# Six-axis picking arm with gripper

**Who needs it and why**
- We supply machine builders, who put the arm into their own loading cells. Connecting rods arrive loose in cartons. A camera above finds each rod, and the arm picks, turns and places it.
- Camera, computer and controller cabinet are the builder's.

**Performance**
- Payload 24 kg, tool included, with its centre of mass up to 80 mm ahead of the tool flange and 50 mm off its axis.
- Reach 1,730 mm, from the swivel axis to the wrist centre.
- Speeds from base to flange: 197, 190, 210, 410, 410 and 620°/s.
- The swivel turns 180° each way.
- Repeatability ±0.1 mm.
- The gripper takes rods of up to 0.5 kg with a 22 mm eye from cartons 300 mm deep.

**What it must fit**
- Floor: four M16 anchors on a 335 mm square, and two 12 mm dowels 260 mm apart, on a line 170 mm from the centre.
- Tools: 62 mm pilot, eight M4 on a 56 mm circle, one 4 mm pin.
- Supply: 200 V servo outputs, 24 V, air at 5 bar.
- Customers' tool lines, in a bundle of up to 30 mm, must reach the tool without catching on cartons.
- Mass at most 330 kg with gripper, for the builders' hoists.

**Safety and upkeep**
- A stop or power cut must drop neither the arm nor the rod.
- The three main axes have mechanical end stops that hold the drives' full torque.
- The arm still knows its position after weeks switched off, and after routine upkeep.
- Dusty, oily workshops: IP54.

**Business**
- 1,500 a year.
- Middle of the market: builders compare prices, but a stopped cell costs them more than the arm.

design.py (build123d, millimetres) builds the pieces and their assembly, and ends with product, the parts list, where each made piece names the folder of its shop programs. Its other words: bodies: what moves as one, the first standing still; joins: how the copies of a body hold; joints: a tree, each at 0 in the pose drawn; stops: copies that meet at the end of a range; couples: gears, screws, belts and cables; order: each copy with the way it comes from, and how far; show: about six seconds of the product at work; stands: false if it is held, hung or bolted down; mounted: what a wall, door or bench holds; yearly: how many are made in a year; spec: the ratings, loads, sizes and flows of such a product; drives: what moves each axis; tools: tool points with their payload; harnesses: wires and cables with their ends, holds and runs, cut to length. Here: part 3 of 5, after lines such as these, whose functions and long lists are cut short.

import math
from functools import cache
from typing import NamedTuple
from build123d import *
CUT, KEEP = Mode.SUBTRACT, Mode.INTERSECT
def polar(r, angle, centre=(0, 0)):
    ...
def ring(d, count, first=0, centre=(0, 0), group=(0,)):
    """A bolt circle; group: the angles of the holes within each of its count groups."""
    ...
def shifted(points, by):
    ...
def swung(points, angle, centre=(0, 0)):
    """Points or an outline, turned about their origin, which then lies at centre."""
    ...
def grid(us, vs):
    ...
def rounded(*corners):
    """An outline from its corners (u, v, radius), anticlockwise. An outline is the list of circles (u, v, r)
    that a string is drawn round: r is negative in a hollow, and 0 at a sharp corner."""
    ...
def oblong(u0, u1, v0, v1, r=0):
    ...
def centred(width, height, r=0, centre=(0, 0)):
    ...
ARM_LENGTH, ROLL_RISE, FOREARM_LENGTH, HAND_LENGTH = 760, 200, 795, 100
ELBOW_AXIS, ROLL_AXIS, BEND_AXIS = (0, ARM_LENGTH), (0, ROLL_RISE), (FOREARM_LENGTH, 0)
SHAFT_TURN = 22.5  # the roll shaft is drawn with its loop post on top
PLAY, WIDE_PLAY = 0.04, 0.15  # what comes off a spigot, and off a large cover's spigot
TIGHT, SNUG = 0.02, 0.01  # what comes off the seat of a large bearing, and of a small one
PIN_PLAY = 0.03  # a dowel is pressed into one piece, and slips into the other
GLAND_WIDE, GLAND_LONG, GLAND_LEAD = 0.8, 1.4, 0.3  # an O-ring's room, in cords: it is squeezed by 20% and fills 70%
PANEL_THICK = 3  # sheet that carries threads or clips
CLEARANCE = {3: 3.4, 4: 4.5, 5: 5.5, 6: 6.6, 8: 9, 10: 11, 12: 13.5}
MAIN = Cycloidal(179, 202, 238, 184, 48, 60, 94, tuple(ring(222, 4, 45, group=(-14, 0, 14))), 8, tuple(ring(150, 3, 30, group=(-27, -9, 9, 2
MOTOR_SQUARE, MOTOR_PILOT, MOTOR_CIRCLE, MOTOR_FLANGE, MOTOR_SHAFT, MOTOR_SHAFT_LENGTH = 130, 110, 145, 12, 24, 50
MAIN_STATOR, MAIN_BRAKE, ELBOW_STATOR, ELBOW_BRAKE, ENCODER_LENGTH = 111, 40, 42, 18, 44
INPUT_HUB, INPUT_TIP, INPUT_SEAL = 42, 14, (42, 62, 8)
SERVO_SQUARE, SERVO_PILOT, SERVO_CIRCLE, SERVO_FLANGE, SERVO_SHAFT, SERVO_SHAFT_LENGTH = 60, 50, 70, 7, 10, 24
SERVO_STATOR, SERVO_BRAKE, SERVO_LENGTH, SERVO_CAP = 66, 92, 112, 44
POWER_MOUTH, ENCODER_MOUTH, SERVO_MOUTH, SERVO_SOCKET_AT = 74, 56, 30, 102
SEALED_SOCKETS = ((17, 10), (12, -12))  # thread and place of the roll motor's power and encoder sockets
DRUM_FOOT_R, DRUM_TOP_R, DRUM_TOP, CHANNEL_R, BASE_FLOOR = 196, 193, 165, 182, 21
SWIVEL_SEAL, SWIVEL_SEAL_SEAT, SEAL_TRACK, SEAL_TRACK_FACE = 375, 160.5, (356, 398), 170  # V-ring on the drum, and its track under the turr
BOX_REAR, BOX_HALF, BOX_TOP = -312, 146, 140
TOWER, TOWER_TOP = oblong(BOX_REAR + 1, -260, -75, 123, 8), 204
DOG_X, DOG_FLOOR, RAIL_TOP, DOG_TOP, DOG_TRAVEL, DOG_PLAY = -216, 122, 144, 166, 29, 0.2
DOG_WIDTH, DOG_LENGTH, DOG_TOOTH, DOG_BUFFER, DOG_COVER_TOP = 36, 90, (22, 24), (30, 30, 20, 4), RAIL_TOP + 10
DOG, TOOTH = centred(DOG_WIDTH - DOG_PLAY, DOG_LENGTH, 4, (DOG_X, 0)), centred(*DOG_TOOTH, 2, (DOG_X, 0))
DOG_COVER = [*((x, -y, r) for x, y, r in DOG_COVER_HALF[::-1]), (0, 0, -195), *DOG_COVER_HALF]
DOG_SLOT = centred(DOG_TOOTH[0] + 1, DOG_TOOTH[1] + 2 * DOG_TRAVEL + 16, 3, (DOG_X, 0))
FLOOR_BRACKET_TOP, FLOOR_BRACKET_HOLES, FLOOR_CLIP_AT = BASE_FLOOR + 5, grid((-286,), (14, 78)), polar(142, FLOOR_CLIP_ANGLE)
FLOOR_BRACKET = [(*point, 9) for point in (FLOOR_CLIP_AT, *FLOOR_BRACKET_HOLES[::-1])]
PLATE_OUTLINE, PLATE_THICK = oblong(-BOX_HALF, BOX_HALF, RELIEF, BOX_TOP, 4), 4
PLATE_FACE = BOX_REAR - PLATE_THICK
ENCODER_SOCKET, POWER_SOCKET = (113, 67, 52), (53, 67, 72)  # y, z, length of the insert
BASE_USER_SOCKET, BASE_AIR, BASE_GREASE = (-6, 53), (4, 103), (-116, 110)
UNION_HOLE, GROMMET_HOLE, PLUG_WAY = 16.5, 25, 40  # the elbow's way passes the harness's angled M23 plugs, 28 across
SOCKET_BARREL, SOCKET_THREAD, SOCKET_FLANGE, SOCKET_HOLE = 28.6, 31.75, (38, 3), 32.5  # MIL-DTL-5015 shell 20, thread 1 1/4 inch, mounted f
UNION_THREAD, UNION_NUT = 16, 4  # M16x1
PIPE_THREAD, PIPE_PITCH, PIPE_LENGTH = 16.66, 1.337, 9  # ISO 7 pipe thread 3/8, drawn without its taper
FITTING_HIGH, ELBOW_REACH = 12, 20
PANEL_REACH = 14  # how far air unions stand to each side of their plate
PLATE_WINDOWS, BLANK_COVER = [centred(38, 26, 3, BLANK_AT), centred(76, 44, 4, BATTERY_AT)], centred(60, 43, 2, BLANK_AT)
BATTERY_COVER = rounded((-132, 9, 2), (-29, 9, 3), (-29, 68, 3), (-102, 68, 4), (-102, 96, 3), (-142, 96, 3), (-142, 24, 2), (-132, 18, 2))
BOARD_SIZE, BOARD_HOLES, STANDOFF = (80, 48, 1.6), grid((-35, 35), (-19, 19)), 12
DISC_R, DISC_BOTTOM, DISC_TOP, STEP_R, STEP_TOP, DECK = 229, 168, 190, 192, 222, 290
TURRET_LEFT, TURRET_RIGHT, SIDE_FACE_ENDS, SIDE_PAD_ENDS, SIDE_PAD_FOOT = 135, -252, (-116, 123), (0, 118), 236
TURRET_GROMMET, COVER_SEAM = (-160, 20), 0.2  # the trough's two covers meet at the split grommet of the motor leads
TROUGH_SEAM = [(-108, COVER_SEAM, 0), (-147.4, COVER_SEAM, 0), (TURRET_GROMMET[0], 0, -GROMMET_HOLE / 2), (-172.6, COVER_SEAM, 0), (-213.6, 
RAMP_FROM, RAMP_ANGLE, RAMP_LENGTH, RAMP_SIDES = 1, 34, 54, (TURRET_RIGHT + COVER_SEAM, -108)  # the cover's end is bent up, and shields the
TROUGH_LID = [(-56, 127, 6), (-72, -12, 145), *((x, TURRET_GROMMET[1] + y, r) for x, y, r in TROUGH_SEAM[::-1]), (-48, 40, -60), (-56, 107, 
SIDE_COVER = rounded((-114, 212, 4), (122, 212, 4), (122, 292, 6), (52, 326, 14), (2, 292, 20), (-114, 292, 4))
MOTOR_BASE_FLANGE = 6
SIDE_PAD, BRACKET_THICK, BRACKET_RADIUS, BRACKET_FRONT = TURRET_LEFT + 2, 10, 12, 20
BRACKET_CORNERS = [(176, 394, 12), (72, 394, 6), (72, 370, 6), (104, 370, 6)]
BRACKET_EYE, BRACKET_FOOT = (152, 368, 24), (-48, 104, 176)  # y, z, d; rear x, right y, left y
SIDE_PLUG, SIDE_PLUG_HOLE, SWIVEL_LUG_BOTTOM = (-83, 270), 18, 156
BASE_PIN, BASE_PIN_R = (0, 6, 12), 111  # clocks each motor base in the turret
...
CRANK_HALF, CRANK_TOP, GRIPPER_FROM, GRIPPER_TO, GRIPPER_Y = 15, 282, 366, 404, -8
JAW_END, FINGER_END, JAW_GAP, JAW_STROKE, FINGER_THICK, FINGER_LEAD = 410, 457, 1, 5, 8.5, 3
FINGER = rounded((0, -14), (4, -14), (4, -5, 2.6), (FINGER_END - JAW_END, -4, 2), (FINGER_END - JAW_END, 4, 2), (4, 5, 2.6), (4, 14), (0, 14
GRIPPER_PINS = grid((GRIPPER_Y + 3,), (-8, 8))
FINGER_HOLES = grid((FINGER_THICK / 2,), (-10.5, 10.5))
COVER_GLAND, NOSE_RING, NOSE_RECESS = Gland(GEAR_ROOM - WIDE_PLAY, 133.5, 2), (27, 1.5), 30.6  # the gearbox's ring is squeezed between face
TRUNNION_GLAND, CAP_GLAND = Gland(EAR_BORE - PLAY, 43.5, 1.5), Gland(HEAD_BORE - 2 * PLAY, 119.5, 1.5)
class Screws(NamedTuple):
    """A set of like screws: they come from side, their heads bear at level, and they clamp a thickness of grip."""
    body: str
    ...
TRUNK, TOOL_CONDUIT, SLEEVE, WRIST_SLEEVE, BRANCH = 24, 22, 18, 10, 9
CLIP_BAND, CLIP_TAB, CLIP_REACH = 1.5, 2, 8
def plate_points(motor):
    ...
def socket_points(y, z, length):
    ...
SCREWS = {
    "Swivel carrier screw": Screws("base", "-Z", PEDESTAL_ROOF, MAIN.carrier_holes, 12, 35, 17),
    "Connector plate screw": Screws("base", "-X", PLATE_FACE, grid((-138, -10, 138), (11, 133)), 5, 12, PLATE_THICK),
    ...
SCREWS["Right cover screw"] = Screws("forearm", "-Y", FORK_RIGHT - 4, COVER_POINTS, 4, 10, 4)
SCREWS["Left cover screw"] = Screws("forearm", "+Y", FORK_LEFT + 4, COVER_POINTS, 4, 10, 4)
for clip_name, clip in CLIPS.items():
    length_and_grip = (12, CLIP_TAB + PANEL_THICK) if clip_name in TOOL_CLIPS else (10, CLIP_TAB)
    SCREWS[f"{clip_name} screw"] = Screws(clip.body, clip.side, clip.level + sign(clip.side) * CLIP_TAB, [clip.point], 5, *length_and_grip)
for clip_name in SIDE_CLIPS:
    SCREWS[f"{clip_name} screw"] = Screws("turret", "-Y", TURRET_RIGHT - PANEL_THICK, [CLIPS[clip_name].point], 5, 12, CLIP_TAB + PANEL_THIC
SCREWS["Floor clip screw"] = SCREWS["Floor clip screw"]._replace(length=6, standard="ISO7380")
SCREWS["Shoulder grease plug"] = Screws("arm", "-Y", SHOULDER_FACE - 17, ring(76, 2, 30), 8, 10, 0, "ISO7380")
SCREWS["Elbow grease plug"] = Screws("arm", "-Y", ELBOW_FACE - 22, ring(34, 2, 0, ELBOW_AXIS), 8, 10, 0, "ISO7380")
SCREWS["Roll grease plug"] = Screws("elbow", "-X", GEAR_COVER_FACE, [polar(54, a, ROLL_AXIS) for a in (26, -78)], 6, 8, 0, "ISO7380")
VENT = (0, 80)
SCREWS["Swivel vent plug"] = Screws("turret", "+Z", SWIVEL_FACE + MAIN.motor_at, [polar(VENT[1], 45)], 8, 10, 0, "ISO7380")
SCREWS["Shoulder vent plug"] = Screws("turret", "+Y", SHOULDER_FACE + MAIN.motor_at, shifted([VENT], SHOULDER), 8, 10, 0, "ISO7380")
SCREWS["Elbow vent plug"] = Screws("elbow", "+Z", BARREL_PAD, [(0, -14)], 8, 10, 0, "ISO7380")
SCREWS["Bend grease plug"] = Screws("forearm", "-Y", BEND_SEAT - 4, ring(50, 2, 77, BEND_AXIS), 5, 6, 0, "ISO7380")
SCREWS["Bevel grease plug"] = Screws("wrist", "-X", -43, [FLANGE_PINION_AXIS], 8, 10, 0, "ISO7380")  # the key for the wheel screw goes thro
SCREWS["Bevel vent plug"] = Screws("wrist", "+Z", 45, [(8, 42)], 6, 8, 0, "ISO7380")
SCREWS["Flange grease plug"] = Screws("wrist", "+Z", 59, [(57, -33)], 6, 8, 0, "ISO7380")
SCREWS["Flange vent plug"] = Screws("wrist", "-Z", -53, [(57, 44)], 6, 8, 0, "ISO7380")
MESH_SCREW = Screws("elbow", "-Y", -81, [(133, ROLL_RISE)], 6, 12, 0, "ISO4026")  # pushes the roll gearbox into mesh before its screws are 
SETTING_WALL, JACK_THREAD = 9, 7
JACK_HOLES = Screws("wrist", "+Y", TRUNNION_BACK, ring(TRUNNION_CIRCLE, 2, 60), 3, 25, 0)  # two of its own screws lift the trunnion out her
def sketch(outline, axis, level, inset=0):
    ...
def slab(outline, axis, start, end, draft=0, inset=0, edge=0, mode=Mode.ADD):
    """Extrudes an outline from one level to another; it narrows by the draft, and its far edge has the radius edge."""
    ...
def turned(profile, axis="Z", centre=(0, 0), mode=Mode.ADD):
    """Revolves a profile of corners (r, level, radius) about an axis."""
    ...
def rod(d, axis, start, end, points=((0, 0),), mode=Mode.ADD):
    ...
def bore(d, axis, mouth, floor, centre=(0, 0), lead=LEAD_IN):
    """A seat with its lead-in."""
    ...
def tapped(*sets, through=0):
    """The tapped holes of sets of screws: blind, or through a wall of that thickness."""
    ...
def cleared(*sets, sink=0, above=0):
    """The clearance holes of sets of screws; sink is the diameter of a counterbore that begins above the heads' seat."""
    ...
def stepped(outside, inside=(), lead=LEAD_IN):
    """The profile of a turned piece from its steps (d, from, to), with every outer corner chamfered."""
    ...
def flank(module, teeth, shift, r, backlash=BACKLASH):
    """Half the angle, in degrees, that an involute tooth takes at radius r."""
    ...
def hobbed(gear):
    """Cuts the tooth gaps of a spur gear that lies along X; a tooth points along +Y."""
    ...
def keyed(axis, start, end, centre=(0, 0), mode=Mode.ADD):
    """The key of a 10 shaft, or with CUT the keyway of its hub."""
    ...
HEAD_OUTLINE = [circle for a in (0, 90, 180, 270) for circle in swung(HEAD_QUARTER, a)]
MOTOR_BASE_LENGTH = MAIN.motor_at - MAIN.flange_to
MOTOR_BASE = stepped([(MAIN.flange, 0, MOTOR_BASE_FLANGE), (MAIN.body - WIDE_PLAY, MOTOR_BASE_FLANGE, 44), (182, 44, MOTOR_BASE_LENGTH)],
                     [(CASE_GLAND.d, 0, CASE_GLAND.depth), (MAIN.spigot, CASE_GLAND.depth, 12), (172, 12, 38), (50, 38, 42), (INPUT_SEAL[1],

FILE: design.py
MOTOR_BASE_HOLES = Screws("turret", "+Z", MOTOR_BASE_LENGTH + MOTOR_FLANGE, ring(MOTOR_CIRCLE, 4), 8, 25, MOTOR_FLANGE)
MOTOR_BASE_VENT = Screws("turret", "+Z", MOTOR_BASE_LENGTH, [polar(VENT[1], 45)], 8, 10, 0)
ROLL_SHAFT = stepped([(ROLL_BEARING[0] - 0.02, GEAR_COVER_FACE, ROLL_SEAT), (ROLL_SEAL[0] - PLAY, ROLL_SEAT, SHAFT_END)], [(PASSAGE, GEAR_COVER_FACE, SHAFT_END)])
ROLL_GEAR_BLANK = stepped([(2 * ROLL_GEAR.tip, ROLL_GEAR.start, ROLL_GEAR.end), (76, ROLL_GEAR.end, ROLL_SEAT - ROLL_BEARING[2])],
                          [(ROLL_BEARING[0], ROLL_GEAR.start, ROLL_SEAT - ROLL_BEARING[2])], 0.3)
ROLL_JOURNALS = [(ROLL_SHANK + SNUG, ROLL_SHANK_FROM, GEARBOX_HUB[2] + 2), (ROLL_SHANK, GEARBOX_HUB[2] + 2, ROLL_PINION.start)]
ROLL_PINION_BLANK = stepped([*ROLL_JOURNALS, (2 * ROLL_PINION.tip, ROLL_PINION.start, ROLL_PINION.end)], lead=0.3)
ROLL_KEY_OUTLINE = [(x, 0, ROLL_KEY / 2) for x in ROLL_KEY_ENDS]
FLANGE_GEAR_BLANK = stepped([(2 * FLANGE_GEAR.tip, FLANGE_GEAR.start, FLANGE_GEAR.end)], [(SLEEVE_SEAL[0], FLANGE_GEAR.start, FLANGE_GEAR.end)], 0.3)
PINION_SHOULDER = PINION_BEARING_AT + PINION_BEARING[2]
PINION_JOURNALS = [(PINION_BEARING[0] + SNUG, PINION_TAIL, PINION_SHOULDER), (NEEDLE_BEARING[0], PINION_SHOULDER, FLANGE_PINION.start)]

FLANGE_PINION_BLANK = stepped([*PINION_JOURNALS, (2 * FLANGE_PINION.tip, FLANGE_PINION.start, FLANGE_PINION.end)], lead=0.3)
WHEEL_SCREW_HOLE = SCREWS["Wheel screw"]._replace(points=[(0, 0)])
JOURNAL_FROM, JOURNAL_TO = FLANGE_BEARING_AT + 0.2, FLANGE_BEARING_AT + FLANGE_BEARING[2]
CAP_SHOULDER, CAP_RELIEF = JOURNAL_TO + 3, FLANGE_SEAL[0] + 3
TOOL_FLANGE = stepped([(SLEEVE_SEAL[0] - PLAY, WRIST_FLOOR - 3.5, JOURNAL_FROM), (FLANGE_BEARING[0] + 0.01, JOURNAL_FROM, JOURNAL_TO), (INNER_SHOULDER, JOURNAL_TO, CAP_SHOULDER + 0.5),
                       (FLANGE_SEAL[0], CAP_SHOULDER + 0.5, TOOL_FACE), (TOOL_PILOT - 0.02, TOOL_FACE, HAND_LENGTH)], [(PASSAGE, WRIST_FLOOR - 3.5, HAND_LENGTH)], 0.3)
CLAMP_RING = stepped([(72, FLANGE_GEAR.end, FLANGE_GEAR.end + 1), (INNER_SHOULDER, FLANGE_GEAR.end + 1, FLANGE_BEARING_AT)], [(SLEEVE_SEAL[0] + 0.1, FLANGE_GEAR.end, FLANGE_BEARING_AT)], 0.3)
CAP_BLANK = stepped([(CAP_GLAND.spigot, CAP_BACK, HEAD_FRONT), (156, HEAD_FRONT, CAP_FRONT)],
                    [(FLANGE_BEARING[1] - SNUG, CAP_BACK, JOURNAL_TO), (BEARING_SHOULDER, JOURNAL_TO, CAP_SHOULDER), (CAP_RELIEF, CAP_SHOULDER, HEAD_FRONT), (FLANGE_SEAL[1], HEAD_FRONT, CAP_FRONT)])
PRESSER_RING = stepped([(HEAD_BORE - 1, PRESSER_BACK, FLANGE_BEARING_AT)], [(BEARING_SHOULDER, PRESSER_BACK, FLANGE_BEARING_AT)], 0.3)
BEVEL_COLLAR = BEVEL_BEARING_AT + THRUST_BEARING[2]
TRUNNION = stepped([(EAR_BORE - PLAY, TRUNNION_FROM, TRUNNION_SOLE), (TRUNNION_FLANGE, TRUNNION_SOLE, FORK_BEARING_AT),
                    (FORK_BEARING[0] + TIGHT, FORK_BEARING_AT, TRUNNION_BACK), (TRUNNION_NOSE, TRUNNION_BACK, TRUNNION_END)],
                   [(39, TRUNNION_FROM, 61.5), (31, 61.5, 63), (THRUST_BEARING[1] - SNUG, 63, BEVEL_COLLAR), (BEVEL_SEAL[1], BEVEL_COLLAR, TRUNNION_END)], 0.3)
ADAPTER = stepped([(ADAPTER_D, HAND_LENGTH - 4, ADAPTER_FRONT)], [(TOOL_PILOT, HAND_LENGTH - 4, HAND_LENGTH), (ADAPTER_BORE, HAND_LENGTH, ADAPTER_FRONT)])
SHAFT_END_HOLES, SHAFT_PIN = SCREWS["Root screw"]._replace(points=swung(SCREWS["Root screw"].points, SHAFT_TURN)), swung([ROOT_PIN_AT], SHAFT_TURN)
BLOCK_SEAT = SCREWS["Elbow buffer screw"].level - ELBOW_STOP.face
STEM = stepped([(STEM_D - PLAY, STEM_FROM, STEM_TO)])


def make_motor_base():
    """Closes a main reducer's grease room, and carries its motor"""
    with BuildPart() as base:
        turned(MOTOR_BASE)
        rod(CLEARANCE[MAIN.case_screw], "Z", 0, MOTOR_BASE_FLANGE, MAIN.case_holes, CUT)
        rod(BASE_PIN[1], "Z", 0, MOTOR_BASE_FLANGE, [SWIVEL_PIN], CUT)
        tapped(MOTOR_BASE_HOLES)
        tapped(MOTOR_BASE_VENT, through=22)
    return base.part


def make_roll_shaft():
    with BuildPart() as shaft:
        turned(ROLL_SHAFT, "X")
        cleared("Roll shaft screw", sink=9, above=SHAFT_END - SCREWS["Roll shaft screw"].level)
        rod(ROOT_PIN[1], "X", SHAFT_END, ROOT_PIN_FLOOR, SHAFT_PIN, CUT)
        slab(POST, "Z", POST_FOOT, POST_TOP, inset=-1, mode=CUT)
        tapped(SHAFT_END_HOLES, "Loop post screw")
    return shaft.part


def make_loop_post():
    with BuildPart() as post:
        slab(POST, "Z", POST_FOOT, POST_TOP)
        cleared("Loop post screw", sink=8, above=5)
        tapped("Root clip screw")
    return post.part


def make_roll_gear():
    with BuildPart() as gear:
        turned(ROLL_GEAR_BLANK, "X")
        hobbed(ROLL_GEAR)
        cleared("Roll gear screw")
    return gear.part


def make_roll_pinion():
    with BuildPart() as pinion:
        turned(ROLL_PINION_BLANK, "X")
        hobbed(ROLL_PINION)
        slab(ROLL_KEY_OUTLINE, "Y", ROLL_KEY_FLOOR, ROLL_SHANK, mode=CUT)
    return pinion.part


def make_flange_gear():
    with BuildPart() as gear:
        turned(FLANGE_GEAR_BLANK, "X")
        hobbed(FLANGE_GEAR)
        rod(CLEARANCE[4], "X", FLANGE_GEAR.start, FLANGE_GEAR.end, ring(FLANGE_GEAR_CIRCLE, 6), CUT)
        rod(GEAR_PIN[1] + PIN_PLAY, "X", FLANGE_GEAR.start, FLANGE_GEAR.end, GEAR_PIN_HOLES, CUT)
    return gear.part


def make_flange_pinion():
    with BuildPart() as pinion:
        turned(FLANGE_PINION_BLANK, "X")
        hobbed(FLANGE_PINION)
        slab(oblong(0, PINION_BEARING_AT, -6, 6), "Y", WHEEL_FLAT, 6, mode=CUT)
        tapped(WHEEL_SCREW_HOLE)
    return pinion.part


def make_pinion_cartridge():
    with BuildPart() as cartridge:
        turned(stepped([(CARTRIDGE_D - TIGHT, PINION_BEARING_AT, CARTRIDGE_SEAT + 1)]), "X", CARTRIDGE_AXIS)
        slab(CARTRIDGE_FLANGE, "X", CARTRIDGE_SEAT, WRIST_FLOOR)
        bore(PINION_BEARING[1] - SNUG, "X", PINION_BEARING_AT, PINION_SHOULDER, FLANGE_PINION_AXIS, 0.3)
        rod(NEEDLE_BEARING[1] - SNUG, "X", PINION_SHOULDER, NEEDLE_FRONT, [FLANGE_PINION_AXIS], CUT)
        rod(NEEDLE_LIP, "X", NEEDLE_FRONT, WRIST_FLOOR, [FLANGE_PINION_AXIS], CUT)
        for slot in CARTRIDGE_SLOTS:
            slab(slot, "X", CARTRIDGE_SEAT, WRIST_FLOOR, mode=CUT)
    return cartridge.part


def make_tool_flange():
    with BuildPart() as flange:
        turned(TOOL_FLANGE, "X")
        tapped("Flange gear screw", "Adapter screw")
        rod(4, "X", HAND_LENGTH, HAND_LENGTH - 6, [TOOL_PIN], CUT)
        rod(GEAR_PIN[1], "X", JOURNAL_FROM, GEAR_PIN_FLOOR, GEAR_PINS, CUT)
        rod(MARK_D, "X", TOOL_FACE, TOOL_FACE - MARK_DEPTH, [FLANGE_MARK], CUT)
    return flange.part


def make_clamp_ring():
    with BuildPart() as clamp:
        turned(CLAMP_RING, "X")
        cleared("Flange gear screw")
        rod(CLEARANCE[4], "X", FLANGE_GEAR.end, FLANGE_BEARING_AT, GEAR_PINS, CUT)
    return clamp.part


def make_trunnion():
    with BuildPart() as trunnion:
        turned(TRUNNION, "Y")
        rod(CIRCLIP[1], "Y", CIRCLIP_GROOVE, BEVEL_BEARING_AT, mode=CUT)
        cleared("Trunnion screw")
        rod(CLEARANCE[JACK_HOLES.size], "Y", TRUNNION_SOLE, TRUNNION_BACK - JACK_THREAD, JACK_HOLES.points, CUT)
        tapped(JACK_HOLES, through=JACK_THREAD)
        rod(LOCK_HOLE, "Y", TRUNNION_BACK, TRUNNION_BACK - 6, PULLER_HOLES.points[:1], CUT)  # the locking pin comes through a puller hole
    return trunnion.part


TRUNNION_SHIM = (EAR_BORE + 0.3, TRUNNION_FLANGE)


def make_trunnion_shim():
    """Sets the bevel pinion's depth once the spur mesh is locked; its thickness is picked for each wrist."""
    with BuildPart() as shim:
        rod(TRUNNION_SHIM[1], "Y", TRUNNION_SEAT, TRUNNION_SOLE)
        rod(TRUNNION_SHIM[0], "Y", TRUNNION_SEAT, TRUNNION_SOLE, mode=CUT)
        cleared("Trunnion screw")
    return shim.part


def make_pressure_ring():
    inside, outside, thick = PRESSURE_RING
    with BuildPart() as plate:
        rod(outside, "Y", EAR_RECESS, EAR_RECESS + thick)
        rod(inside, "Y", EAR_RECESS, EAR_RECESS + thick, mode=CUT)
        cleared("Bend output screw")
    return plate.part


def make_presser_ring():
    """Clamps the flange bearing's outer ring in the cap."""
    with BuildPart() as presser:
        turned(PRESSER_RING, "X")
        cleared("Presser screw", sink=6.5, above=3)
    return presser.part


def pulley_r(teeth):
    """Radius over the tips of an HTD 5M pulley."""
    return teeth * BELT_PITCH / math.tau - 0.57


def toothing(teeth):
    """A pulley's outline: round grooves that flare into rounded tips."""
    r = pulley_r(teeth)
    tips = r - TIP_R + 0.03
    half = math.degrees(math.asin(GROOVE_MOUTH / 2 / tips))
    groove = [(*polar(tips, -half), TIP_R), (r - GROOVE_DEPTH + GROOVE_R, 0, -GROOVE_R), (*polar(tips, half), TIP_R)]
    return [circle for k in range(teeth) for circle in swung(groove, 360 * k / teeth)]


def grooved(teeth):
    around = sketch(centred(3 * pulley_r(teeth), 3 * pulley_r(teeth)), "Z", 0)
    extrude(around - sketch(toothing(teeth), "Z", 0), PULLEY_WIDTH, dir=(0, 0, 1), mode=CUT)


def pulley_blank(teeth, inside=((SERVO_SHAFT, -1, PULLEY_WIDTH),)):
    """Each pulley has one rim; the two of a belt face each other."""
    return stepped([(2 * pulley_r(teeth) + 4, -1, 0), (2 * pulley_r(teeth), 0, PULLEY_WIDTH)], inside, 0.3)


def small_pulley(teeth):
    """Keyed to its shaft and held by a set screw on the key"""
    with BuildPart() as pulley:
        turned(pulley_blank(teeth))
        grooved(teeth)
        keyed("Z", -1, PULLEY_WIDTH, mode=CUT)
        rod(3, "X", 6, 20, [(0, PULLEY_WIDTH / 2)], CUT)
    return pulley.part


def make_bend_pulley():
    with BuildPart() as pulley:
        add(small_pulley(BEND_TEETH))
        rod(LOCK_HOLE, "Z", -1, PULLEY_WIDTH, [BEND_LOCK], CUT)
    return pulley.part


def make_motor_pulley():
    return small_pulley(MOTOR_TEETH)


def d_bore(d, flat):
    """A round bore with a flat on top, as an outline."""
    half = math.sqrt(d * d / 4 - flat * flat) + 0.001
    return [(0, 0, d / 2), (half, flat, 0), (-half, flat, 0)]


def taper_d(y):
    return THRUST_BEARING[0] - TAPER * (y - TAPER_FROM)


HUB_BACK, HUB_FRONT = (FLANGE_BELT_AT + PULLEY_WIDTH - y for y in PULLEY_HUB)
LARGE_PULLEY = pulley_blank(FLANGE_TEETH, [(END_WASHER[1] + 2, -1, HUB_FRONT), (taper_d(PULLEY_HUB[1]), HUB_FRONT), (taper_d(PULLEY_HUB[0]), HUB_BACK), (TRUNNION_NOSE + 2, HUB_BACK, PULLEY_WIDTH)])
PULLER_HOLES = Screws("bevel shaft", "-Z", -1, ring(44, 2), 4, 10, 0)


def make_flange_pulley():
    with BuildPart() as pulley:
        turned(LARGE_PULLEY)
        grooved(FLANGE_TEETH)
        keyed("Z", -1, PULLEY_WIDTH, mode=CUT)
        tapped(PULLER_HOLES, through=PULLEY_WIDTH + 1)
    return pulley.part


def make_gear_cover():
    """Closes the gear room of axis 4 and carries its gearbox."""
    with BuildPart() as cover:
        slab(GEAR_COVER, "X", GEAR_COVER_FACE, ROLL_REAR)
        turned(stepped([(COVER_GLAND.spigot, ROLL_REAR - 2, GEAR_COVER_RIM)]), "X", ROLL_AXIS)
        rod(GEAR_COVER_RECESS, "X", GEAR_COVER_BACK, GEAR_COVER_RIM, [ROLL_AXIS], CUT)
        bore(TAIL_SEAL[1], "X", GEAR_COVER_FACE, GEAR_COVER_FACE + 9, ROLL_AXIS)
        rod(58, "X", GEAR_COVER_FACE, GEAR_COVER_BACK, [ROLL_AXIS], CUT)
        rod(NOSE_HOLE, "X", GEAR_COVER_FACE, GEAR_COVER_RIM, [ROLL_PINION_AXIS], CUT)
        rod(NOSE_RECESS, "X", GEAR_COVER_FACE, GEAR_COVER_FACE + GLAND_WIDE * NOSE_RING[1], [ROLL_PINION_AXIS], CUT)
        rod(MESH_SCREW.size, "Y", MESH_SCREW.level, ROLL_PINION_AXIS[0], MESH_SCREW.points, CUT)
        cleared("Gear cover screw", sink=10, above=6)
        tapped("Gearbox screw")
        tapped("Roll grease plug", through=GEAR_COVER_BACK - GEAR_COVER_FACE)
    return cover.part


def make_wrist_cap():
    """Carries the flange bearing and its seal, and comes off with the flange as one unit."""
    with BuildPart() as cap:
        turned(CAP_BLANK, "X")
        slab(HEAD_OUTLINE, "X", CAP_BACK, CAP_FRONT, mode=KEEP)
        rod(MARK_D, "X", CAP_FRONT, CAP_FRONT - MARK_DEPTH, [CAP_MARK], CUT)
        cleared("Wrist cap screw", sink=10, above=4)
        tapped("Presser screw")
    return cap.part


def make_stop_dog():
    """The turret's lug pushes it along its channel, and so can pass half a turn each way. Its guide is three times as long as the push is high: it slides dry."""
    with BuildPart() as dog:
        slab(DOG, "Z", DOG_FLOOR + DOG_PLAY / 2, RAIL_TOP - DOG_PLAY)
        slab(TOOTH, "Z", RAIL_TOP - DOG_PLAY, DOG_TOP)
    return dog.part


def make_stop_block():
    """The pocket's walls take the blow; the screws only keep the block in it."""
    with BuildPart() as block:
        slab(BLOCK, "Z", -BLOCK_SINK, BLOCK_HIGH, inset=PLAY)
        rod(CLEARANCE[10], "Z", -BLOCK_SINK, BLOCK_HIGH, BLOCK_HOLES, CUT)
        rod(18, "Z", BLOCK_SEAT, BLOCK_HIGH, BLOCK_HOLES, CUT)
        rod(ZERO_HOLE, "Z", BLOCK_SEAT, BLOCK_HIGH, mode=CUT)
    return block.part


def dowelled(*levels, play=0):
    for level in levels:
        rod(STEM_PIN_D + play, "X", level - STEM_PIN_DEPTH, level + STEM_PIN_DEPTH, [STEM_PIN], CUT)


def make_tool_adapter():
    with BuildPart() as adapter:
        turned(ADAPTER, "X")
        rod(STEM_D, "X", ADAPTER_FRONT, STEM_FROM, [STEM_AXIS], CUT)
        rod(4, "X", HAND_LENGTH, ADAPTER_FRONT, [TOOL_PIN], CUT)
        cleared("Adapter screw", sink=8, above=6)
        cleared("Stem screw", sink=11, above=7)
        dowelled(STEM_FROM, play=PIN_PLAY)
    return adapter.part


def make_stem():
    with BuildPart() as stem:
        turned(STEM, "X", STEM_AXIS)
        tapped("Stem screw", "Crank screw")
        dowelled(STEM_FROM, STEM_TO)
    return stem.part


def make_crank():
    """Brings the gripper from the stem back toward the flange's axis."""
    with BuildPart() as crank:
        slab(CRANK, "Z", -CRANK_HALF, CRANK_HALF)
        bore(STEM_D, "X", CRANK_TOP, STEM_TO, STEM_AXIS)
        cleared("Crank screw", sink=11, above=GRIPPER_FROM - SCREWS["Crank screw"].level)
        cleared("Gripper screw", sink=10, above=66)
        rod(STEM_PIN_D + PIN_PLAY, "X", GRIPPER_FROM, GRIPPER_FROM - STEM_PIN_DEPTH, GRIPPER_PINS, CUT)
        dowelled(STEM_TO, play=PIN_PLAY)
    return crank.part


def make_finger():
    with BuildPart() as finger:
        slab(FINGER, "Y", 0, FINGER_THICK)
        tip = FINGER_END - JAW_END
        slab(rounded((tip - FINGER_LEAD, FINGER_THICK), (tip, FINGER_THICK - FINGER_LEAD), (tip, FINGER_THICK)), "Z", -5, 5, mode=CUT)
        rod(CLEARANCE[3], "X", 0, 4, FINGER_HOLES, CUT)
    return finger.part


# ---------------------------------------------------------------- sheet pieces

def insert_outline(y, z, length):
    return centred(24, length, 2, (y, z))


def make_connector_plate():
    with BuildPart() as plate:
        slab(PLATE_OUTLINE, "X", PLATE_FACE, BOX_REAR)
        for opening in (insert_outline(*ENCODER_SOCKET), insert_outline(*POWER_SOCKET), *PLATE_WINDOWS):
            slab(opening, "X", PLATE_FACE, BOX_REAR, mode=CUT)
        rod(SOCKET_HOLE, "X", PLATE_FACE, BOX_REAR, [BASE_USER_SOCKET], CUT)
        rod(UNION_HOLE, "X", PLATE_FACE, BOX_REAR, [BASE_AIR, BASE_GREASE], CUT)
        rod(4.2, "X", PLATE_FACE, BOX_REAR, SCREWS["Board screw"].points, CUT)
        cleared("Connector plate screw", "Base socket screw")
        tapped("Battery cover screw", "Blank cover screw", "Socket screw", "Screen screw", through=PLATE_THICK)
    return plate.part


def lid(outline, screws, *more):
    """A flat cover, as thick as its screws' grip."""
    slab(outline, SCREWS[screws].side, SCREWS[screws].level, SCREWS[screws].face)
    cleared(screws, *more)


def make_battery_cover():
    with BuildPart() as cover:
        lid(BATTERY_COVER, "Battery cover screw", "Battery screw")
    return cover.part


def make_blank_cover():
    with BuildPart() as cover:
        lid(BLANK_COVER, "Blank cover screw")
    return cover.part


def make_tower_lid():
    with BuildPart() as cover:
        lid(TOWER, "Tower lid screw")
    return cover.part


def make_dog_cover():
    with BuildPart() as cover:
        slab(DOG_COVER, "Z", RAIL_TOP, DOG_COVER_TOP)
        slab(DOG_SLOT, "Z", RAIL_TOP, DOG_TOP, mode=CUT)
        cleared("Dog cover screw", sink=11, above=3.5)
    return cover.part


def make_floor_bracket():
    """It is clipped to the harness on the bench, goes in at the connector box, and is screwed down through the tower"""
    with BuildPart() as bracket:
        lid(FLOOR_BRACKET, "Floor bracket screw")
        tapped("Floor clip screw", through=FLOOR_BRACKET_TOP - BASE_FLOOR)
    return bracket.part


def trough_cover_outline(end):
    right, left = RAMP_SIDES
    return [*((x, TURRET_GROMMET[1] - y, r) for x, y, r in TROUGH_SEAM), (-72, -12, 145), (-108, right + 14, 14), (end, right, 0), (end, left, 0), (-66, left + 20, -20), (-48, -40, -60)]


def make_trough_cover():
    t = SCREWS["Trough cover screw"].grip
    centre, slope = (RAMP_FROM, DECK + 2 * t), math.tan(math.radians(RAMP_ANGLE / 2))
    tip = swung([(RAMP_LENGTH, -2 * t), (RAMP_LENGTH, -t)], RAMP_ANGLE, centre)
    with BuildPart() as cover:
        lid(trough_cover_outline(RAMP_FROM - 1), "Trough cover screw")
        slab(rounded((RAMP_FROM - 2, DECK), (RAMP_FROM + 2 * t * slope, DECK, 2 * t), *tip, (RAMP_FROM + t * slope, DECK + t, t), (RAMP_FROM - 2, DECK + t)), "Y", *RAMP_SIDES)
    return cover.part


def make_trough_lid():
    with BuildPart() as cover:
        lid(TROUGH_LID, "Trough lid screw")
    return cover.part


def make_side_cover():
    with BuildPart() as cover:
        lid(SIDE_COVER, "Side cover screw")
        cleared("Turret clip screw")
        rod(SIDE_PLUG_HOLE, "Y", TURRET_RIGHT, TURRET_RIGHT - PANEL_THICK, [SIDE_PLUG], CUT)
    return cover.part


def make_arm_cover():
    with BuildPart() as cover:
        lid(ARM_COVER, "Arm cover screw", "Wear strip screw")
    return cover.part


def make_wear_strip():
    with BuildPart() as strip:
        slab(WEAR_STRIP, "Y", ARM_FACE, ARM_FACE + WEAR_STRIP_THICK)
        tapped("Wear strip screw", through=WEAR_STRIP_THICK)
    return strip.part


def make_user_plate():
    with BuildPart() as plate:
        lid(USER_PLATE, "User plate screw")
        rod(SOCKET_HOLE, "Y", ELBOW_MOTOR_FACE, USER_FACE, [USER_SOCKET], CUT)
        rod(UNION_HOLE, "Y", ELBOW_MOTOR_FACE, USER_FACE, [USER_AIR, SPARE_AIR], CUT)
        cleared("Loop clip screw", "Elbow socket screw")
    return plate.part


PLATE_SLOTS = [[(x - 1.5, y, 2.25), (x + 1.5, y, 2.25)] for x, y in plate_points((0, 0))]
MOTOR_PLATE_HOLES = Screws("forearm", "+Z", MOTOR_PLATE_THICK + SERVO_FLANGE, ring(SERVO_CIRCLE, 4, 45), 4, 12, SERVO_FLANGE)


def make_motor_plate():
    """Its slots give the belt its tension"""
    with BuildPart() as plate:
        slab(MOTOR_PLATE, "Z", 0, MOTOR_PLATE_THICK)
        rod(SERVO_PILOT + 0.3, "Z", 0, MOTOR_PLATE_THICK, mode=CUT)
        tapped(MOTOR_PLATE_HOLES, through=MOTOR_PLATE_THICK)
        for slot in PLATE_SLOTS:
            slab(slot, "Z", 0, MOTOR_PLATE_THICK, mode=CUT)
    return plate.part


def make_accessory_plate():
    x0, x1, y0, y1 = ACCESSORY_PLATE
    t, top = ACCESSORY_THICK, TOP_PAD_FACE + ACCESSORY_THICK
    with BuildPart() as plate:
        slab(rounded((y0, TOP_PAD_FACE), (y1 - t, TOP_PAD_FACE, t), (y1 - t, ACCESSORY_SKIRT), (y1, ACCESSORY_SKIRT), (y1, top, 2 * t), (y0, top)), "X", x0, x1)
        fillet(plate.edges().filter_by(Axis.Z).group_by(Axis.Y)[0], 5)
        cleared("Accessory screw", "Conduit clip screw")
        tapped("Valve screw", through=t)
    return plate.part

def make_transport_bracket():
    t, r = BRACKET_THICK, BRACKET_RADIUS
    rear, right, left = BRACKET_FOOT
    front, knee = BRACKET_FRONT, DECK + t + r
    with BuildPart() as bracket:
        slab(rounded((rear, DECK), (front, DECK, r + t), (front, knee + 1), (front - t, knee + 1), (front - t, DECK + t, r), (rear, DECK + t)), "Y", right, left)
        slab(rounded((right, knee), (left, knee), *BRACKET_CORNERS), "X", front - t, front)
        rod(BRACKET_EYE[2], "X", front - t, front, [BRACKET_EYE[:2]], CUT)
        cleared("Bracket screw")
    return bracket.part


def make_battery_board():
    with BuildPart() as board:
        slab(centred(*BOARD_SIZE[:2]), "Z", 0, BOARD_SIZE[2])
        rod(3.2, "Z", 0, BOARD_SIZE[2], BOARD_HOLES, CUT)
    return board.part


# ---------------------------------------------------------------- bought pieces

@cache
def make_screw(standard, size, length):
    with BuildPart() as screw:
        rod(size, "Z", -length, 0)
        key, top = {3: 2.5, 4: 3, 5: 4, 6: 5, 8: 6, 10: 8, 12: 10}[size], size
        if standard == "ISO4762":
            r = {3: 5.5, 4: 7, 5: 8.5, 6: 10, 8: 13, 10: 16, 12: 18}[size] / 2
            turned([(0, 0), (r, 0), (r, 0.9 * top), (0.9 * r, top), (0, top)])
        elif standard == "ISO7380":
            r, key, top = {3: 5.7, 4: 7.6, 5: 9.5, 6: 10.5, 8: 14}[size] / 2, 0.62 * size, 0.55 * size
            turned([(0, 0), (r, 0), (r, 0.15 * top), (0.8 * r, 0.65 * top), (0.45 * r, top), (0, top)])
        else:
            key, top = size / 2, 0
        with BuildSketch(Plane.XY.offset(top)):
            RegularPolygon(key / 2, 6, major_radius=False)
        extrude(amount=-0.4 * size, mode=CUT)
    return screw.part


@cache
def make_ring(inside, outside, width):
    """A plain ring: a washer, a bearing's ring, a standoff; without a bore, a pin."""
    with BuildPart() as plain:
        turned(stepped([(outside, 0, width)], [(inside, 0, width)] if inside else (), min(0.2, width / 5)))
    return plain.part


def make_circlip(inside, outside, thick):
    with BuildPart() as circlip:
        rod(outside, "Z", 0, thick)
        rod(inside, "Z", 0, thick, mode=CUT)
        slab(oblong(0, outside, -2, 2), "Z", 0, thick, mode=CUT)
    return circlip.part


def make_inner_ring(bearing):
    return make_ring(bearing[0], 0.68 * bearing[0] + 0.32 * bearing[1], bearing[2])


def make_outer_ring(bearing):
    return make_ring(0.68 * bearing[0] + 0.32 * bearing[1] + 0.1, bearing[1], bearing[2])


def make_needle_bearing(bearing):
    """Its needles run on the shaft itself."""
    return make_ring(bearing[0] + 0.03, *bearing[1:])


def make_roll_key():
    with BuildPart() as key:
        slab(ROLL_KEY_OUTLINE, "Y", ROLL_KEY_FLOOR, ROLL_KEY_FLOOR + ROLL_KEY)
    return key.part


def make_crossed_ring(bearing, outer, screws=None):
    inside, outside, width = bearing
    r = (inside + outside) / 4 + (0.03 if outer else -0.03)
    race = [(r, 0), (r, width / 2 - 3), (r + 3, width / 2), (r, width / 2 + 3), (r, width)]
    with BuildPart() as half:
        turned([(outside / 2, 0), (outside / 2, width), *race[::-1]] if outer else [(inside / 2, 0), *race, (inside / 2, width)])
        if screws:
            rod(CLEARANCE[5] if outer else 5, "Z", 0, width, ring(screws, 8), CUT)
        if screws and outer:
            rod(9.5, "Z", 0, 5.5, ring(screws, 8), CUT)
    return half.part


@cache
def make_lip_seal(shaft, outside, width):
    """Its back lies at z = 0, and its lip points up, toward the grease."""
    r, lip = outside / 2 + 0.1, min(1.5, (outside - shaft) / 6)
    with BuildPart() as seal:
        turned([(shaft / 2 + 0.4, 0), (r, 0), (r, width), (r - lip, width), (r - lip, lip), (shaft / 2 + 1.4 * lip, lip), (shaft / 2 + lip, width - 1), (shaft / 2 - 0.1, width - 1)])
    return seal.part


def make_face_seal():
    """Its lip runs on the forearm's root, and shuts the cable chamber."""
    r, high = FACE_SEAL / 2, ROOT - FACE_SEAL_AT + 0.5
    with BuildPart() as seal:
        turned([(CHAMBER_R, 0), (r + 0.1, 0), (r + 0.1, 2), (r - 2.5, 2), (r - 0.3, high), (r - 1.5, high), (CHAMBER_R, 2)])
    return seal.part


def make_v_ring():
    """Drawn as it sits, stretched by a tenth onto the drum; its lip runs under the turret's disc and shuts the cable channel."""
    r, high = SWIVEL_SEAL / 2 - 0.2, SEAL_TRACK_FACE - SWIVEL_SEAL_SEAT + 0.3
    with BuildPart() as seal:
        turned([(r, 0), (r + 5, 0), (r + 5, 4.5), (r + 2, 4.5), (r + 7, high), (r + 5.5, high), (r, 5)])
    return seal.part


@cache
def make_o_ring(inside, cord):
    with BuildPart() as seal:
        Torus((inside + cord) / 2, cord / 2)
    return seal.part


def make_pad(length, width, high, corner=1):
    with BuildPart() as pad:
        slab(centred(length, width, corner), "Z", 0, high)
    return pad.part


@cache
def make_blind_grommet(hole, wall):
    """Its bead springs out behind the wall."""
    r = hole / 2
    with BuildPart() as plug:
        turned([(0, -2), (r + 2.5, -2, 1), (r + 2.5, 0), (r + 0.3, 0), (r + 0.3, wall), (r + 1.5, wall), (r - 1, wall + 4), (r - 3, wall + 4), (r - 3, 0), (0, 0)])
    return plug.part


@cache
def make_cap(d, depth):
    """A rubber-cased sealing cap, its closed face at z = 0."""
    with BuildPart() as cap:
        turned([(0, 0), (d / 2 + 0.3, 0, 0.5), (d / 2 + 0.3, depth), (d / 2 - 1, depth), (d / 2 - 1, 1.2), (0, 1.2)])
    return cap.part


@cache
def make_grommet(hole, inside, wall):
    r = hole / 2
    with BuildPart() as grommet:
        turned([(inside / 2, -3), (r + 3, -3, 2), (r + 3, 0), (r, 0), (r, wall), (r + 2, wall), (r + 2, wall + 3, 1.5), (inside / 2, wall + 3)])
    return grommet.part


def make_entry_grommet():
    with BuildPart() as grommet:
        slab(ENTRY, "Y", -ENTRY_SQUARE / 2, ENTRY_SQUARE / 2)
        rod(SLEEVE, "X", ENTRY_FROM, ENTRY_TO, mode=CUT)
    return grommet.part


def race_radii(unit):
    return unit.carrier / 2 - 22, unit.carrier / 2 - 9


def make_reducer_case(unit):
    inner, outer = race_radii(unit)
    end, rim = unit.length - 9, unit.carrier / 2 + 0.3
    with BuildPart() as case:
        turned(stepped([(unit.body, 8, unit.flange_from), (unit.flange, unit.flange_from, unit.flange_to), (unit.spigot - PLAY, unit.flange_to, unit.flange_to + 10), (unit.spigot - 14, unit.flange_to + 10, end)],
                       [(2 * rim, 8, 24), (2 * outer, 24, 34), (inner + outer + 2, 34, end - 10), (2 * outer, end - 10, end)]))
        rod(CLEARANCE[unit.case_screw], "Z", unit.flange_from, unit.flange_to, unit.case_holes, CUT)
    return case.part


def make_reducer_bearing(unit):
    inner, outer = race_radii(unit)
    return make_ring(2 * inner + 0.06, 2 * outer, 10)


def make_reducer_carrier(unit):
    """Output flange, posts and hold flange, with the cranks and lobed discs that ride in them."""
    inner, outer = race_radii(unit)
    end = unit.length - 9
    with BuildPart() as carrier:
        turned(stepped([(unit.carrier - PLAY, 0, 23), (inner + outer, 23, 23.95), (2 * inner, 23.95, end + 0.05), (inner + outer, end + 0.05, unit.length)], [(26, 0, 50), (INPUT_HUB + 2, 50, unit.length)]))
        turned([(unit.o_ring / 2 - 0.4, 0), (unit.o_ring / 2 + 3, 0), (unit.o_ring / 2 + 3, 2), (unit.o_ring / 2 - 0.4, 2)], mode=CUT)
        rod(unit.o_ring - 8, "Z", 0, 4, mode=CUT)
        rod(unit.carrier_screw, "Z", 0, 21, unit.carrier_holes, CUT)
    return carrier.part


def make_input_gear(unit):
    floor, top = unit.motor_at - MOTOR_SHAFT_LENGTH, unit.motor_at - 7
    with BuildPart() as gear:
        turned(stepped([(24, INPUT_TIP, 54), (INPUT_HUB, 54, top)], [(CLEARANCE[6], INPUT_TIP, floor), (MOTOR_SHAFT, floor, top)]))
        slab(oblong(10, 15.3, -4, 4), "Z", floor, top, mode=CUT)
    return gear.part


def motor_section(square, notch):
    """A servo motor's body: a square whose corners are notched for the flange's screws."""
    a, b = square / 2, square / 2 - notch
    quarter = [(a, b - 3, 2), (b, b, notch / 2), (b - 3, a, 2)]
    return rounded(*(((complex(u, v) * 1j ** k).real, (complex(u, v) * 1j ** k).imag, r) for k in range(4) for u, v, r in quarter))


def make_stator(length):
    with BuildPart() as stator:
        slab(centred(MOTOR_SQUARE, MOTOR_SQUARE, 23), "Z", 0, MOTOR_FLANGE)
        turned(stepped([(MOTOR_PILOT - PLAY, -6, 2)]))
        slab(motor_section(MOTOR_SQUARE - 2, 22), "Z", MOTOR_FLANGE, length)
        rod(30.06, "Z", -6, length, mode=CUT)
        rod(72, "Z", 8, length, mode=CUT)
        rod(CLEARANCE[8], "Z", 0, MOTOR_FLANGE, ring(MOTOR_CIRCLE, 4, 45), CUT)
        rod(26, "X", 60, POWER_MOUTH, [(0, length - 15)])
    return stator.part


def make_brake(length):
    with BuildPart() as brake:
        slab(motor_section(MOTOR_SQUARE - 4, 22), "Z", 0, length, edge=1.5)
        rod(30.06, "Z", 0, length, mode=CUT)
    return brake.part


def make_encoder():
    with BuildPart() as encoder:
        turned([(0, 16), (8, 16), (8, 0), (47, 0), (47, 23, 2), (42, 23), (41, ENCODER_LENGTH, 3), (34, ENCODER_LENGTH), (34, ENCODER_LENGTH - 1), (0, ENCODER_LENGTH - 1)])
        rod(17, "X", 36, ENCODER_MOUTH, [(0, 30)])
    return encoder.part


def make_rotor(stator, brake):
    with BuildPart() as rotor:
        turned(stepped([(MOTOR_SHAFT - 0.02, -MOTOR_SHAFT_LENGTH, -6), (30, -6, 8.05), (70, 8.05, stator - 0.05), (30, stator - 0.05, stator + brake - 1), (15, stator + brake - 1, stator + brake + 15)]))
        slab(oblong(10, 15, -4, 4), "Z", -46, -12)
        rod(6, "Z", -MOTOR_SHAFT_LENGTH, -MOTOR_SHAFT_LENGTH + 20, mode=CUT)
    return rotor.part


def make_servo_stator():
    with BuildPart() as stator:
        slab(centred(SERVO_SQUARE, SERVO_SQUARE, 5), "Z", 0, SERVO_FLANGE)
        turned(stepped([(SERVO_PILOT - PLAY, -3, 2)]))
        slab(motor_section(SERVO_SQUARE - 1, 9.5), "Z", SERVO_FLANGE, SERVO_STATOR)
        rod(12.06, "Z", -3, SERVO_STATOR, mode=CUT)
        rod(31, "Z", 8, SERVO_STATOR, mode=CUT)
        rod(CLEARANCE[4], "Z", 0, SERVO_FLANGE, ring(SERVO_CIRCLE, 4, 45), CUT)
    return stator.part


def make_servo_brake():
    with BuildPart() as brake:
        slab(motor_section(SERVO_SQUARE - 2, 9.5), "Z", SERVO_STATOR, SERVO_BRAKE)
        rod(12.06, "Z", SERVO_STATOR, SERVO_BRAKE, mode=CUT)
    return brake.part


def make_servo_encoder(sealed=False):
    """With the power and encoder sockets: round and sealed on the motor that stands in the open."""
    with BuildPart() as encoder:
        slab(centred(SERVO_CAP, SERVO_CAP, 6), "Z", SERVO_BRAKE, SERVO_LENGTH, edge=2)
        if sealed:
            for d, y in SEALED_SOCKETS:
                rod(d, "X", SERVO_CAP / 2 - 4, SERVO_MOUTH, [(y, SERVO_SOCKET_AT)])
        else:
            slab(centred(31, 12, 1, (0, SERVO_SOCKET_AT)), "X", SERVO_CAP / 2 - 1, SERVO_MOUTH)
        rod(7, "Z", SERVO_BRAKE, SERVO_BRAKE + 10, mode=CUT)
    return encoder.part


def make_servo_rotor(geared=False):
    """With a keyed shaft end, or on the gearbox with a bore for the pinion's shank."""
    d, flat, length = GEARBOX_SHANK
    steps = [(SERVO_SHAFT - 0.02, -SERVO_SHAFT_LENGTH, -3), (12, -3, 8.05), (30, 8.05, SERVO_STATOR - 0.05), (12, SERVO_STATOR - 0.05, SERVO_BRAKE - 1), (6, SERVO_BRAKE - 1, SERVO_BRAKE + 9)]
    with BuildPart() as rotor:
        turned(stepped(steps[geared:], lead=0.3))
        if geared:
            slab(d_bore(d, flat), "Z", -3, length - 2, mode=CUT)
        else:
            keyed("Z", -SERVO_SHAFT_LENGTH + 0.5, -12)
    return rotor.part


def make_gearbox_case():
    """A right-angle gearbox, 2.5 by bevel and 8 by planets. The ring gear and the bearings are drawn in one with it"""
    y, z = ROLL_PINION_AXIS
    hub, hub_from, hub_to = GEARBOX_HUB
    with BuildPart() as case:
        slab(oblong(ROLL_MOTOR_X - 33, GEAR_COVER_FACE - 2, z - 42, z + 42, 10), "Y", ROLL_MOTOR_FACE, GEARBOX_BACK, edge=4)
        slab(oblong(ROLL_MOTOR_X - 33, GEAR_COVER_FACE - 1, z - 60, z + 60, 8), "Y", ROLL_MOTOR_FACE, ROLL_MOTOR_FACE + 11)
        rod(8.5, "Y", ROLL_MOTOR_FACE, ROLL_MOTOR_FACE - 5, grid((ROLL_MOTOR_X - 22, ROLL_MOTOR_X + 18), (z - 50, z + 50)))  # heads of its own screws
        slab(oblong(ROLL_MOTOR_FACE, -31, z - 61, z + 61, 6), "X", GEAR_COVER_FACE - 8, GEAR_COVER_FACE)
        turned(stepped([(GEARBOX_NOSE, GEAR_COVER_FACE - 2, NOSE_END)]), "X", ROLL_PINION_AXIS)
        rod(NOSE_BEARING[1] - 2 * TIGHT, "X", NOSE_END - NOSE_BEARING[2], NOSE_END, [ROLL_PINION_AXIS], CUT)
        rod(NOSE_BEARING[1] - 1, "X", hub_to, NOSE_END, [ROLL_PINION_AXIS], CUT)  # a shoulder for the bearing, which the pinion's key passes
        rod(hub + 0.06, "X", hub_from - 0.05, hub_to + 0.05, [ROLL_PINION_AXIS], CUT)
        rod(RING_D + 0.5, "X", SUN_SHAFT[2] - 0.05, CARRIER_FRONT + 0.05, [ROLL_PINION_AXIS], CUT)
        rod(SUN_SHAFT[0] + 0.06, "X", SUN_SHAFT[1] - 0.05, SUN_SHAFT[2], [ROLL_PINION_AXIS], CUT)
        rod(SERVO_PILOT, "Y", ROLL_MOTOR_FACE, ROLL_MOTOR_FACE + 3.2, [(ROLL_MOTOR_X, z)], CUT)
        rod(20, "Y", ROLL_MOTOR_FACE, y, [(ROLL_MOTOR_X, z)], CUT)
        tapped("Roll motor screw")
        cleared("Gearbox screw")
    return case.part


def make_gearbox_output():
    """The carrier with its three planets, drawn at their pitch circles"""
    hub_d, hub_from, hub_to = GEARBOX_HUB
    planets = ring((RING_D + SUN_D) / 2, 3, 60)
    with BuildPart() as hub:
        turned(stepped([(RING_D - 4, hub_from, CARRIER_FRONT), (hub_d, CARRIER_FRONT, hub_to)], [(ROLL_SHANK - SNUG, hub_from, hub_to)], 0.3), "X")
        rod((RING_D - SUN_D) / 2 - 0.06, "X", *PLANETS, planets)
        rod(6, "X", PLANETS[0], CARRIER_FRONT - 1, planets)
        slab(oblong(ROLL_KEY_FLOOR, ROLL_KEY_FLOOR + ROLL_KEY + 0.3, -ROLL_KEY / 2, ROLL_KEY / 2), "X", *GEARBOX_HUB[1:], mode=CUT)
    return hub.part


def make_gearbox_wheel():
    """The bevel wheel on the sun's shaft; z runs rearward from the motor's axis."""
    d, rear, shoulder = SUN_SHAFT
    sun_back, sun_front = (ROLL_MOTOR_X - x for x in PLANETS)
    with BuildPart() as wheel:
        bevel_cut(GEARBOX_WHEEL, 14, ROLL_MOTOR_X - shoulder)
        turned(stepped([(SUN_D, sun_front, sun_back + 0.5), (d, sun_back + 0.5, ROLL_MOTOR_X - rear)], lead=0.3))
    return wheel.part


def make_gearbox_input():
    """The bevel pinion with its shank; z runs from the output's axis toward the motor."""
    d, flat, length = GEARBOX_SHANK
    shoulder = ROLL_PINION_AXIS[0] - ROLL_MOTOR_FACE - 3
    with BuildPart() as pinion:
        bevel_cut(GEARBOX_PINION, 12, shoulder)
        slab(d_bore(d - PLAY, flat - PLAY / 2), "Z", shoulder, shoulder + length)
    return pinion.part


def make_strain_wave_case():
    """Circular spline and the outer ring of the unit's crossed-roller bearing."""
    with BuildPart() as case:
        turned(stepped([(BEND_FLANGE, BEND_SEAT - 4, BEND_SEAT), (BEND_BODY - PLAY, BEND_SEAT, BEND_OUTPUT_FACE - 3)],
                       [(14.06, BEND_SEAT - 4, -64), (BEND_OUTPUT + 0.06, -64, -47), (BEND_OUTPUT + 8, -47, -41), (BEND_OUTPUT + 0.06, -41, BEND_OUTPUT_FACE - 3)], 0.3), "Y", BEND_AXIS)
        cleared("Bend case screw")
        tapped("Bend grease plug", through=6)
        rod(LOCK_HOLE, "Y", BEND_SEAT - 4, BEND_SEAT, shifted([(-BEND_LOCK[0], BEND_LOCK[1])], BEND_AXIS), CUT)
    return case.part


def make_flexspline():
    with BuildPart() as cup:
        turned(stepped([(BEND_OUTPUT - PLAY, -63, -46.95), (BEND_OUTPUT + 7.9, -46.95, -41.05), (BEND_OUTPUT - PLAY, -41.05, BEND_OUTPUT_FACE),
                        (BEND_PILOT - TIGHT, BEND_OUTPUT_FACE, EAR_RECESS)], lead=0.3), "Y")
        rod(BEND_OUTPUT - 3, "Y", -63, -49, mode=CUT)
        tapped("Bend output screw")
        rod(BEND_PIN[1], "Y", BEND_OUTPUT_FACE, BEND_OUTPUT_FACE + BEND_PIN_OUT - BEND_PIN[2], BEND_PINS, CUT)
    return cup.part


def make_wave_generator():
    """z = 0 lies at the belt's inner edge, and z points outward."""
    with BuildPart() as cam:
        turned(stepped([(BEND_OUTPUT - 4, -19, -10), (24, -10, -8.05), (14, -8.05, -0.05), (SERVO_SHAFT - 0.02, -0.05, PULLEY_WIDTH + 0.5)], lead=0.3))
        keyed("Z", 0.5, PULLEY_WIDTH)
    return cam.part


def bevel_cut(gear, hub, hub_end):
    """A straight bevel gear about z with its hub, its apex at the origin."""
    m, teeth, mate, shift = gear
    cone = math.atan2(teeth, mate)
    virtual, near = teeth / math.cos(cone), 1 - 2 * BEVEL_FACE / (m * math.hypot(teeth, mate))

    def heel(height):
        return (m * (teeth / 2 + (height + shift) * math.cos(cone)), m * (mate / 2 - (height + shift) * math.sin(cone)))

    def gap(k, size):
        points, heights = [], (-1.25, -0.7, -0.3, 0, 0.3, 0.7, 1.1)
        for side in (-1, 1):
            for height in heights[::-side]:
                r, z = heel(height)
                half = 180 / teeth - flank(m, virtual, shift, m * (virtual / 2 + height + shift), BEVEL_BACKLASH) / math.cos(cone)
                point = Vector(*polar(r, side * half), z)
                point *= m * math.hypot(teeth, mate) / 2 / point.dot(Vector(math.sin(cone), 0, math.cos(cone)))
                points.append(point.rotate(Axis.Z, 360 * (k + 0.5) / teeth) * size)
        return Wire.make_polygon(points)

    (tip_r, tip_z), (root_r, root_z) = heel(0.9), heel(-1.6)
    turned([(0, near * root_z), (near * root_r, near * root_z), (near * tip_r, near * tip_z), (tip_r, tip_z), (root_r, root_z), (hub / 2, root_z), (hub / 2, hub_end), (0, hub_end)])
    add([Solid.make_loft([gap(k, near - 0.05), gap(k, 1.05)], ruled=True) for k in range(teeth)], mode=CUT)


BEVEL_APEX = FLANGE_PINION_AXIS[0]
PULLEY_SCREW_HOLE = SCREWS["Pulley screw"]._replace(side="+Z", level=SCREWS["Pulley screw"].level - BEVEL_APEX)


def make_bevel_pinion():
    """Its teeth are cut on its shaft."""
    groove_end = BEVEL_COLLAR + SHAFT_CIRCLIP[2] + 0.1
    shank = [(0, BEVEL_BEARING_AT), (THRUST_BEARING[0] + SNUG, BEVEL_BEARING_AT), (THRUST_BEARING[0] + SNUG, BEVEL_COLLAR), (SHAFT_CIRCLIP[0], BEVEL_COLLAR), (SHAFT_CIRCLIP[0], groove_end),
             (BEVEL_SEAL[0], groove_end), (BEVEL_SEAL[0], TAPER_FROM), (taper_d(BEVEL_SHAFT_END), BEVEL_SHAFT_END), (0, BEVEL_SHAFT_END)]
    with BuildPart() as pinion:
        bevel_cut(BEVEL_PINION, SHIM_D, BEVEL_BEARING_AT - BEVEL_APEX)
        turned([(d / 2, y - BEVEL_APEX) for d, y in shank])
        keyed("Z", *(y - BEVEL_APEX for y in PULLEY_HUB), mode=CUT)
        tapped(PULLEY_SCREW_HOLE)
    return pinion.part


def make_pulley_key():
    with BuildPart() as key:
        keyed("Z", 0, 6)
    return key.part


def make_bevel_wheel():
    """Its bore and flat are 0.02 tight on the pinion's ground tail, and hold 30 N m by friction against a peak of 11.6."""
    with BuildPart() as wheel:
        bevel_cut(BEVEL_WHEEL, WHEEL_HUB, PINION_BEARING_AT - SHIM)
        slab(swung(d_bore(PINION_BEARING[0] - SNUG, WHEEL_FLAT - SNUG), -90), "Z", 0, PINION_BEARING_AT, mode=CUT)
        rod(WHEEL_WASHER[1] + 1, "Z", 0, WHEEL_FACE, mode=CUT)
    return wheel.part


def make_belt(motor, motor_teeth, teeth, edge):
    """A toothed belt, drawn as its back alone"""
    with BuildPart() as belt:
        path = [(*motor, pulley_r(motor_teeth)), (*BEND_AXIS, pulley_r(teeth))]
        start = edge + math.copysign(0.25, edge)
        slab(path, "Y", start, start + math.copysign(BELT_WIDTH, edge), inset=-BELT_BACK)
        slab(path, "Y", start, start + math.copysign(BELT_WIDTH, edge), mode=CUT)
    return belt.part


def clip_loop(bundle):
    return (CLIP_REACH + bundle / 2 + CLIP_BAND, bundle / 2 + CLIP_BAND)


@cache
def make_clip(bundle):
    x, z = clip_loop(bundle)
    with BuildPart() as clip:
        rod(2 * z, "Y", -6, 6, [(x, z)])
        slab([(0, 0, 5.5), (x, -5.5, 0), (x, 5.5, 0)], "Z", 0, CLIP_TAB)
        rod(bundle, "Y", -6, 6, [(x, z)], CUT)
        rod(5.3, "Z", 0, CLIP_TAB, mode=CUT)
    return clip.part


def make_panel_socket(y, z, length):
    """A rectangular bulkhead housing with its two latch pins."""
    with BuildPart() as socket:
        slab(centred(36, length + 28, 12, (y, z)), "X", PLATE_FACE, PLATE_FACE - 4)
        slab(insert_outline(y, z, length), "X", PLATE_FACE - 4, PLATE_FACE - 22, inset=-3)
        rod(5, "Y", y - 21, y + 21, [(PLATE_FACE - 13, z)])
        slab(insert_outline(y, z, length), "X", PLATE_FACE, PLATE_FACE - 22, inset=0.5, mode=CUT)
        rod(CLEARANCE[3], "X", PLATE_FACE, PLATE_FACE - 4, socket_points(y, z, length), CUT)
    return socket.part


def make_socket_insert(y, z, length):
    with BuildPart() as insert:
        slab(insert_outline(y, z, length), "X", PLATE_FACE - 12, PLATE_FACE + 14, inset=0.5)
        rod(1.6, "X", PLATE_FACE - 12, PLATE_FACE - 19, grid([y + 5 * k - 7.5 for k in range(4)], [z + (k - 5) * (length - 8) / 10 for k in range(11)])[1:-1])
    return insert.part


HEAVY_PINS, LIGHT_PINS, EARTH_PIN = (shifted([(0, z)], POWER_SOCKET)[0] for z in (-17, 15, 31.5))


def make_power_insert():
    """Eight 4 mm contacts for the motors of axes 1 and 2, thirty of 1.6 mm, and an earth pin that meets first."""
    with BuildPart() as insert:
        slab(insert_outline(*POWER_SOCKET), "X", PLATE_FACE - 12, PLATE_FACE + 14, inset=0.5)
        rod(4, "X", PLATE_FACE - 12, PLATE_FACE - 19, shifted(grid((-5.5, 5.5), (-13.5, -4.5, 4.5, 13.5)), HEAVY_PINS))
        rod(1.6, "X", PLATE_FACE - 12, PLATE_FACE - 19, shifted(grid([4.5 * (k - 2) for k in range(5)], [4.5 * (k - 2.5) for k in range(6)]), LIGHT_PINS))
        rod(4, "X", PLATE_FACE - 12, PLATE_FACE - 21.5, [EARTH_PIN])
    return insert.part


def hexagon(flats):
    return rounded(*ring(flats / math.cos(math.pi / 6), 6))


def make_air_union():
    """z = 0 is the plate's outer face."""
    with BuildPart() as union:
        rod(UNION_THREAD, "Z", -PANEL_REACH, 0)
        slab(hexagon(22), "Z", 0, PANEL_REACH)
        rod(PIPE_THREAD, "Z", 3, PANEL_REACH, mode=CUT)
        rod(5, "Z", -PANEL_REACH, PANEL_REACH, mode=CUT)
    return union.part


def make_pipe_plug():
    with BuildPart() as plug:
        rod(PIPE_THREAD, "Z", -PIPE_LENGTH, 1)
        slab(hexagon(8), "Z", -4, 1, mode=CUT)
    return plug.part


def make_air_fitting():
    with BuildPart() as fitting:
        rod(PIPE_THREAD, "Z", -PIPE_LENGTH, 1)
        slab(hexagon(17), "Z", 1, FITTING_HIGH - 3)
        rod(11, "Z", 1, FITTING_HIGH)
        rod(4, "Z", -PIPE_LENGTH, FITTING_HIGH, mode=CUT)
    return fitting.part
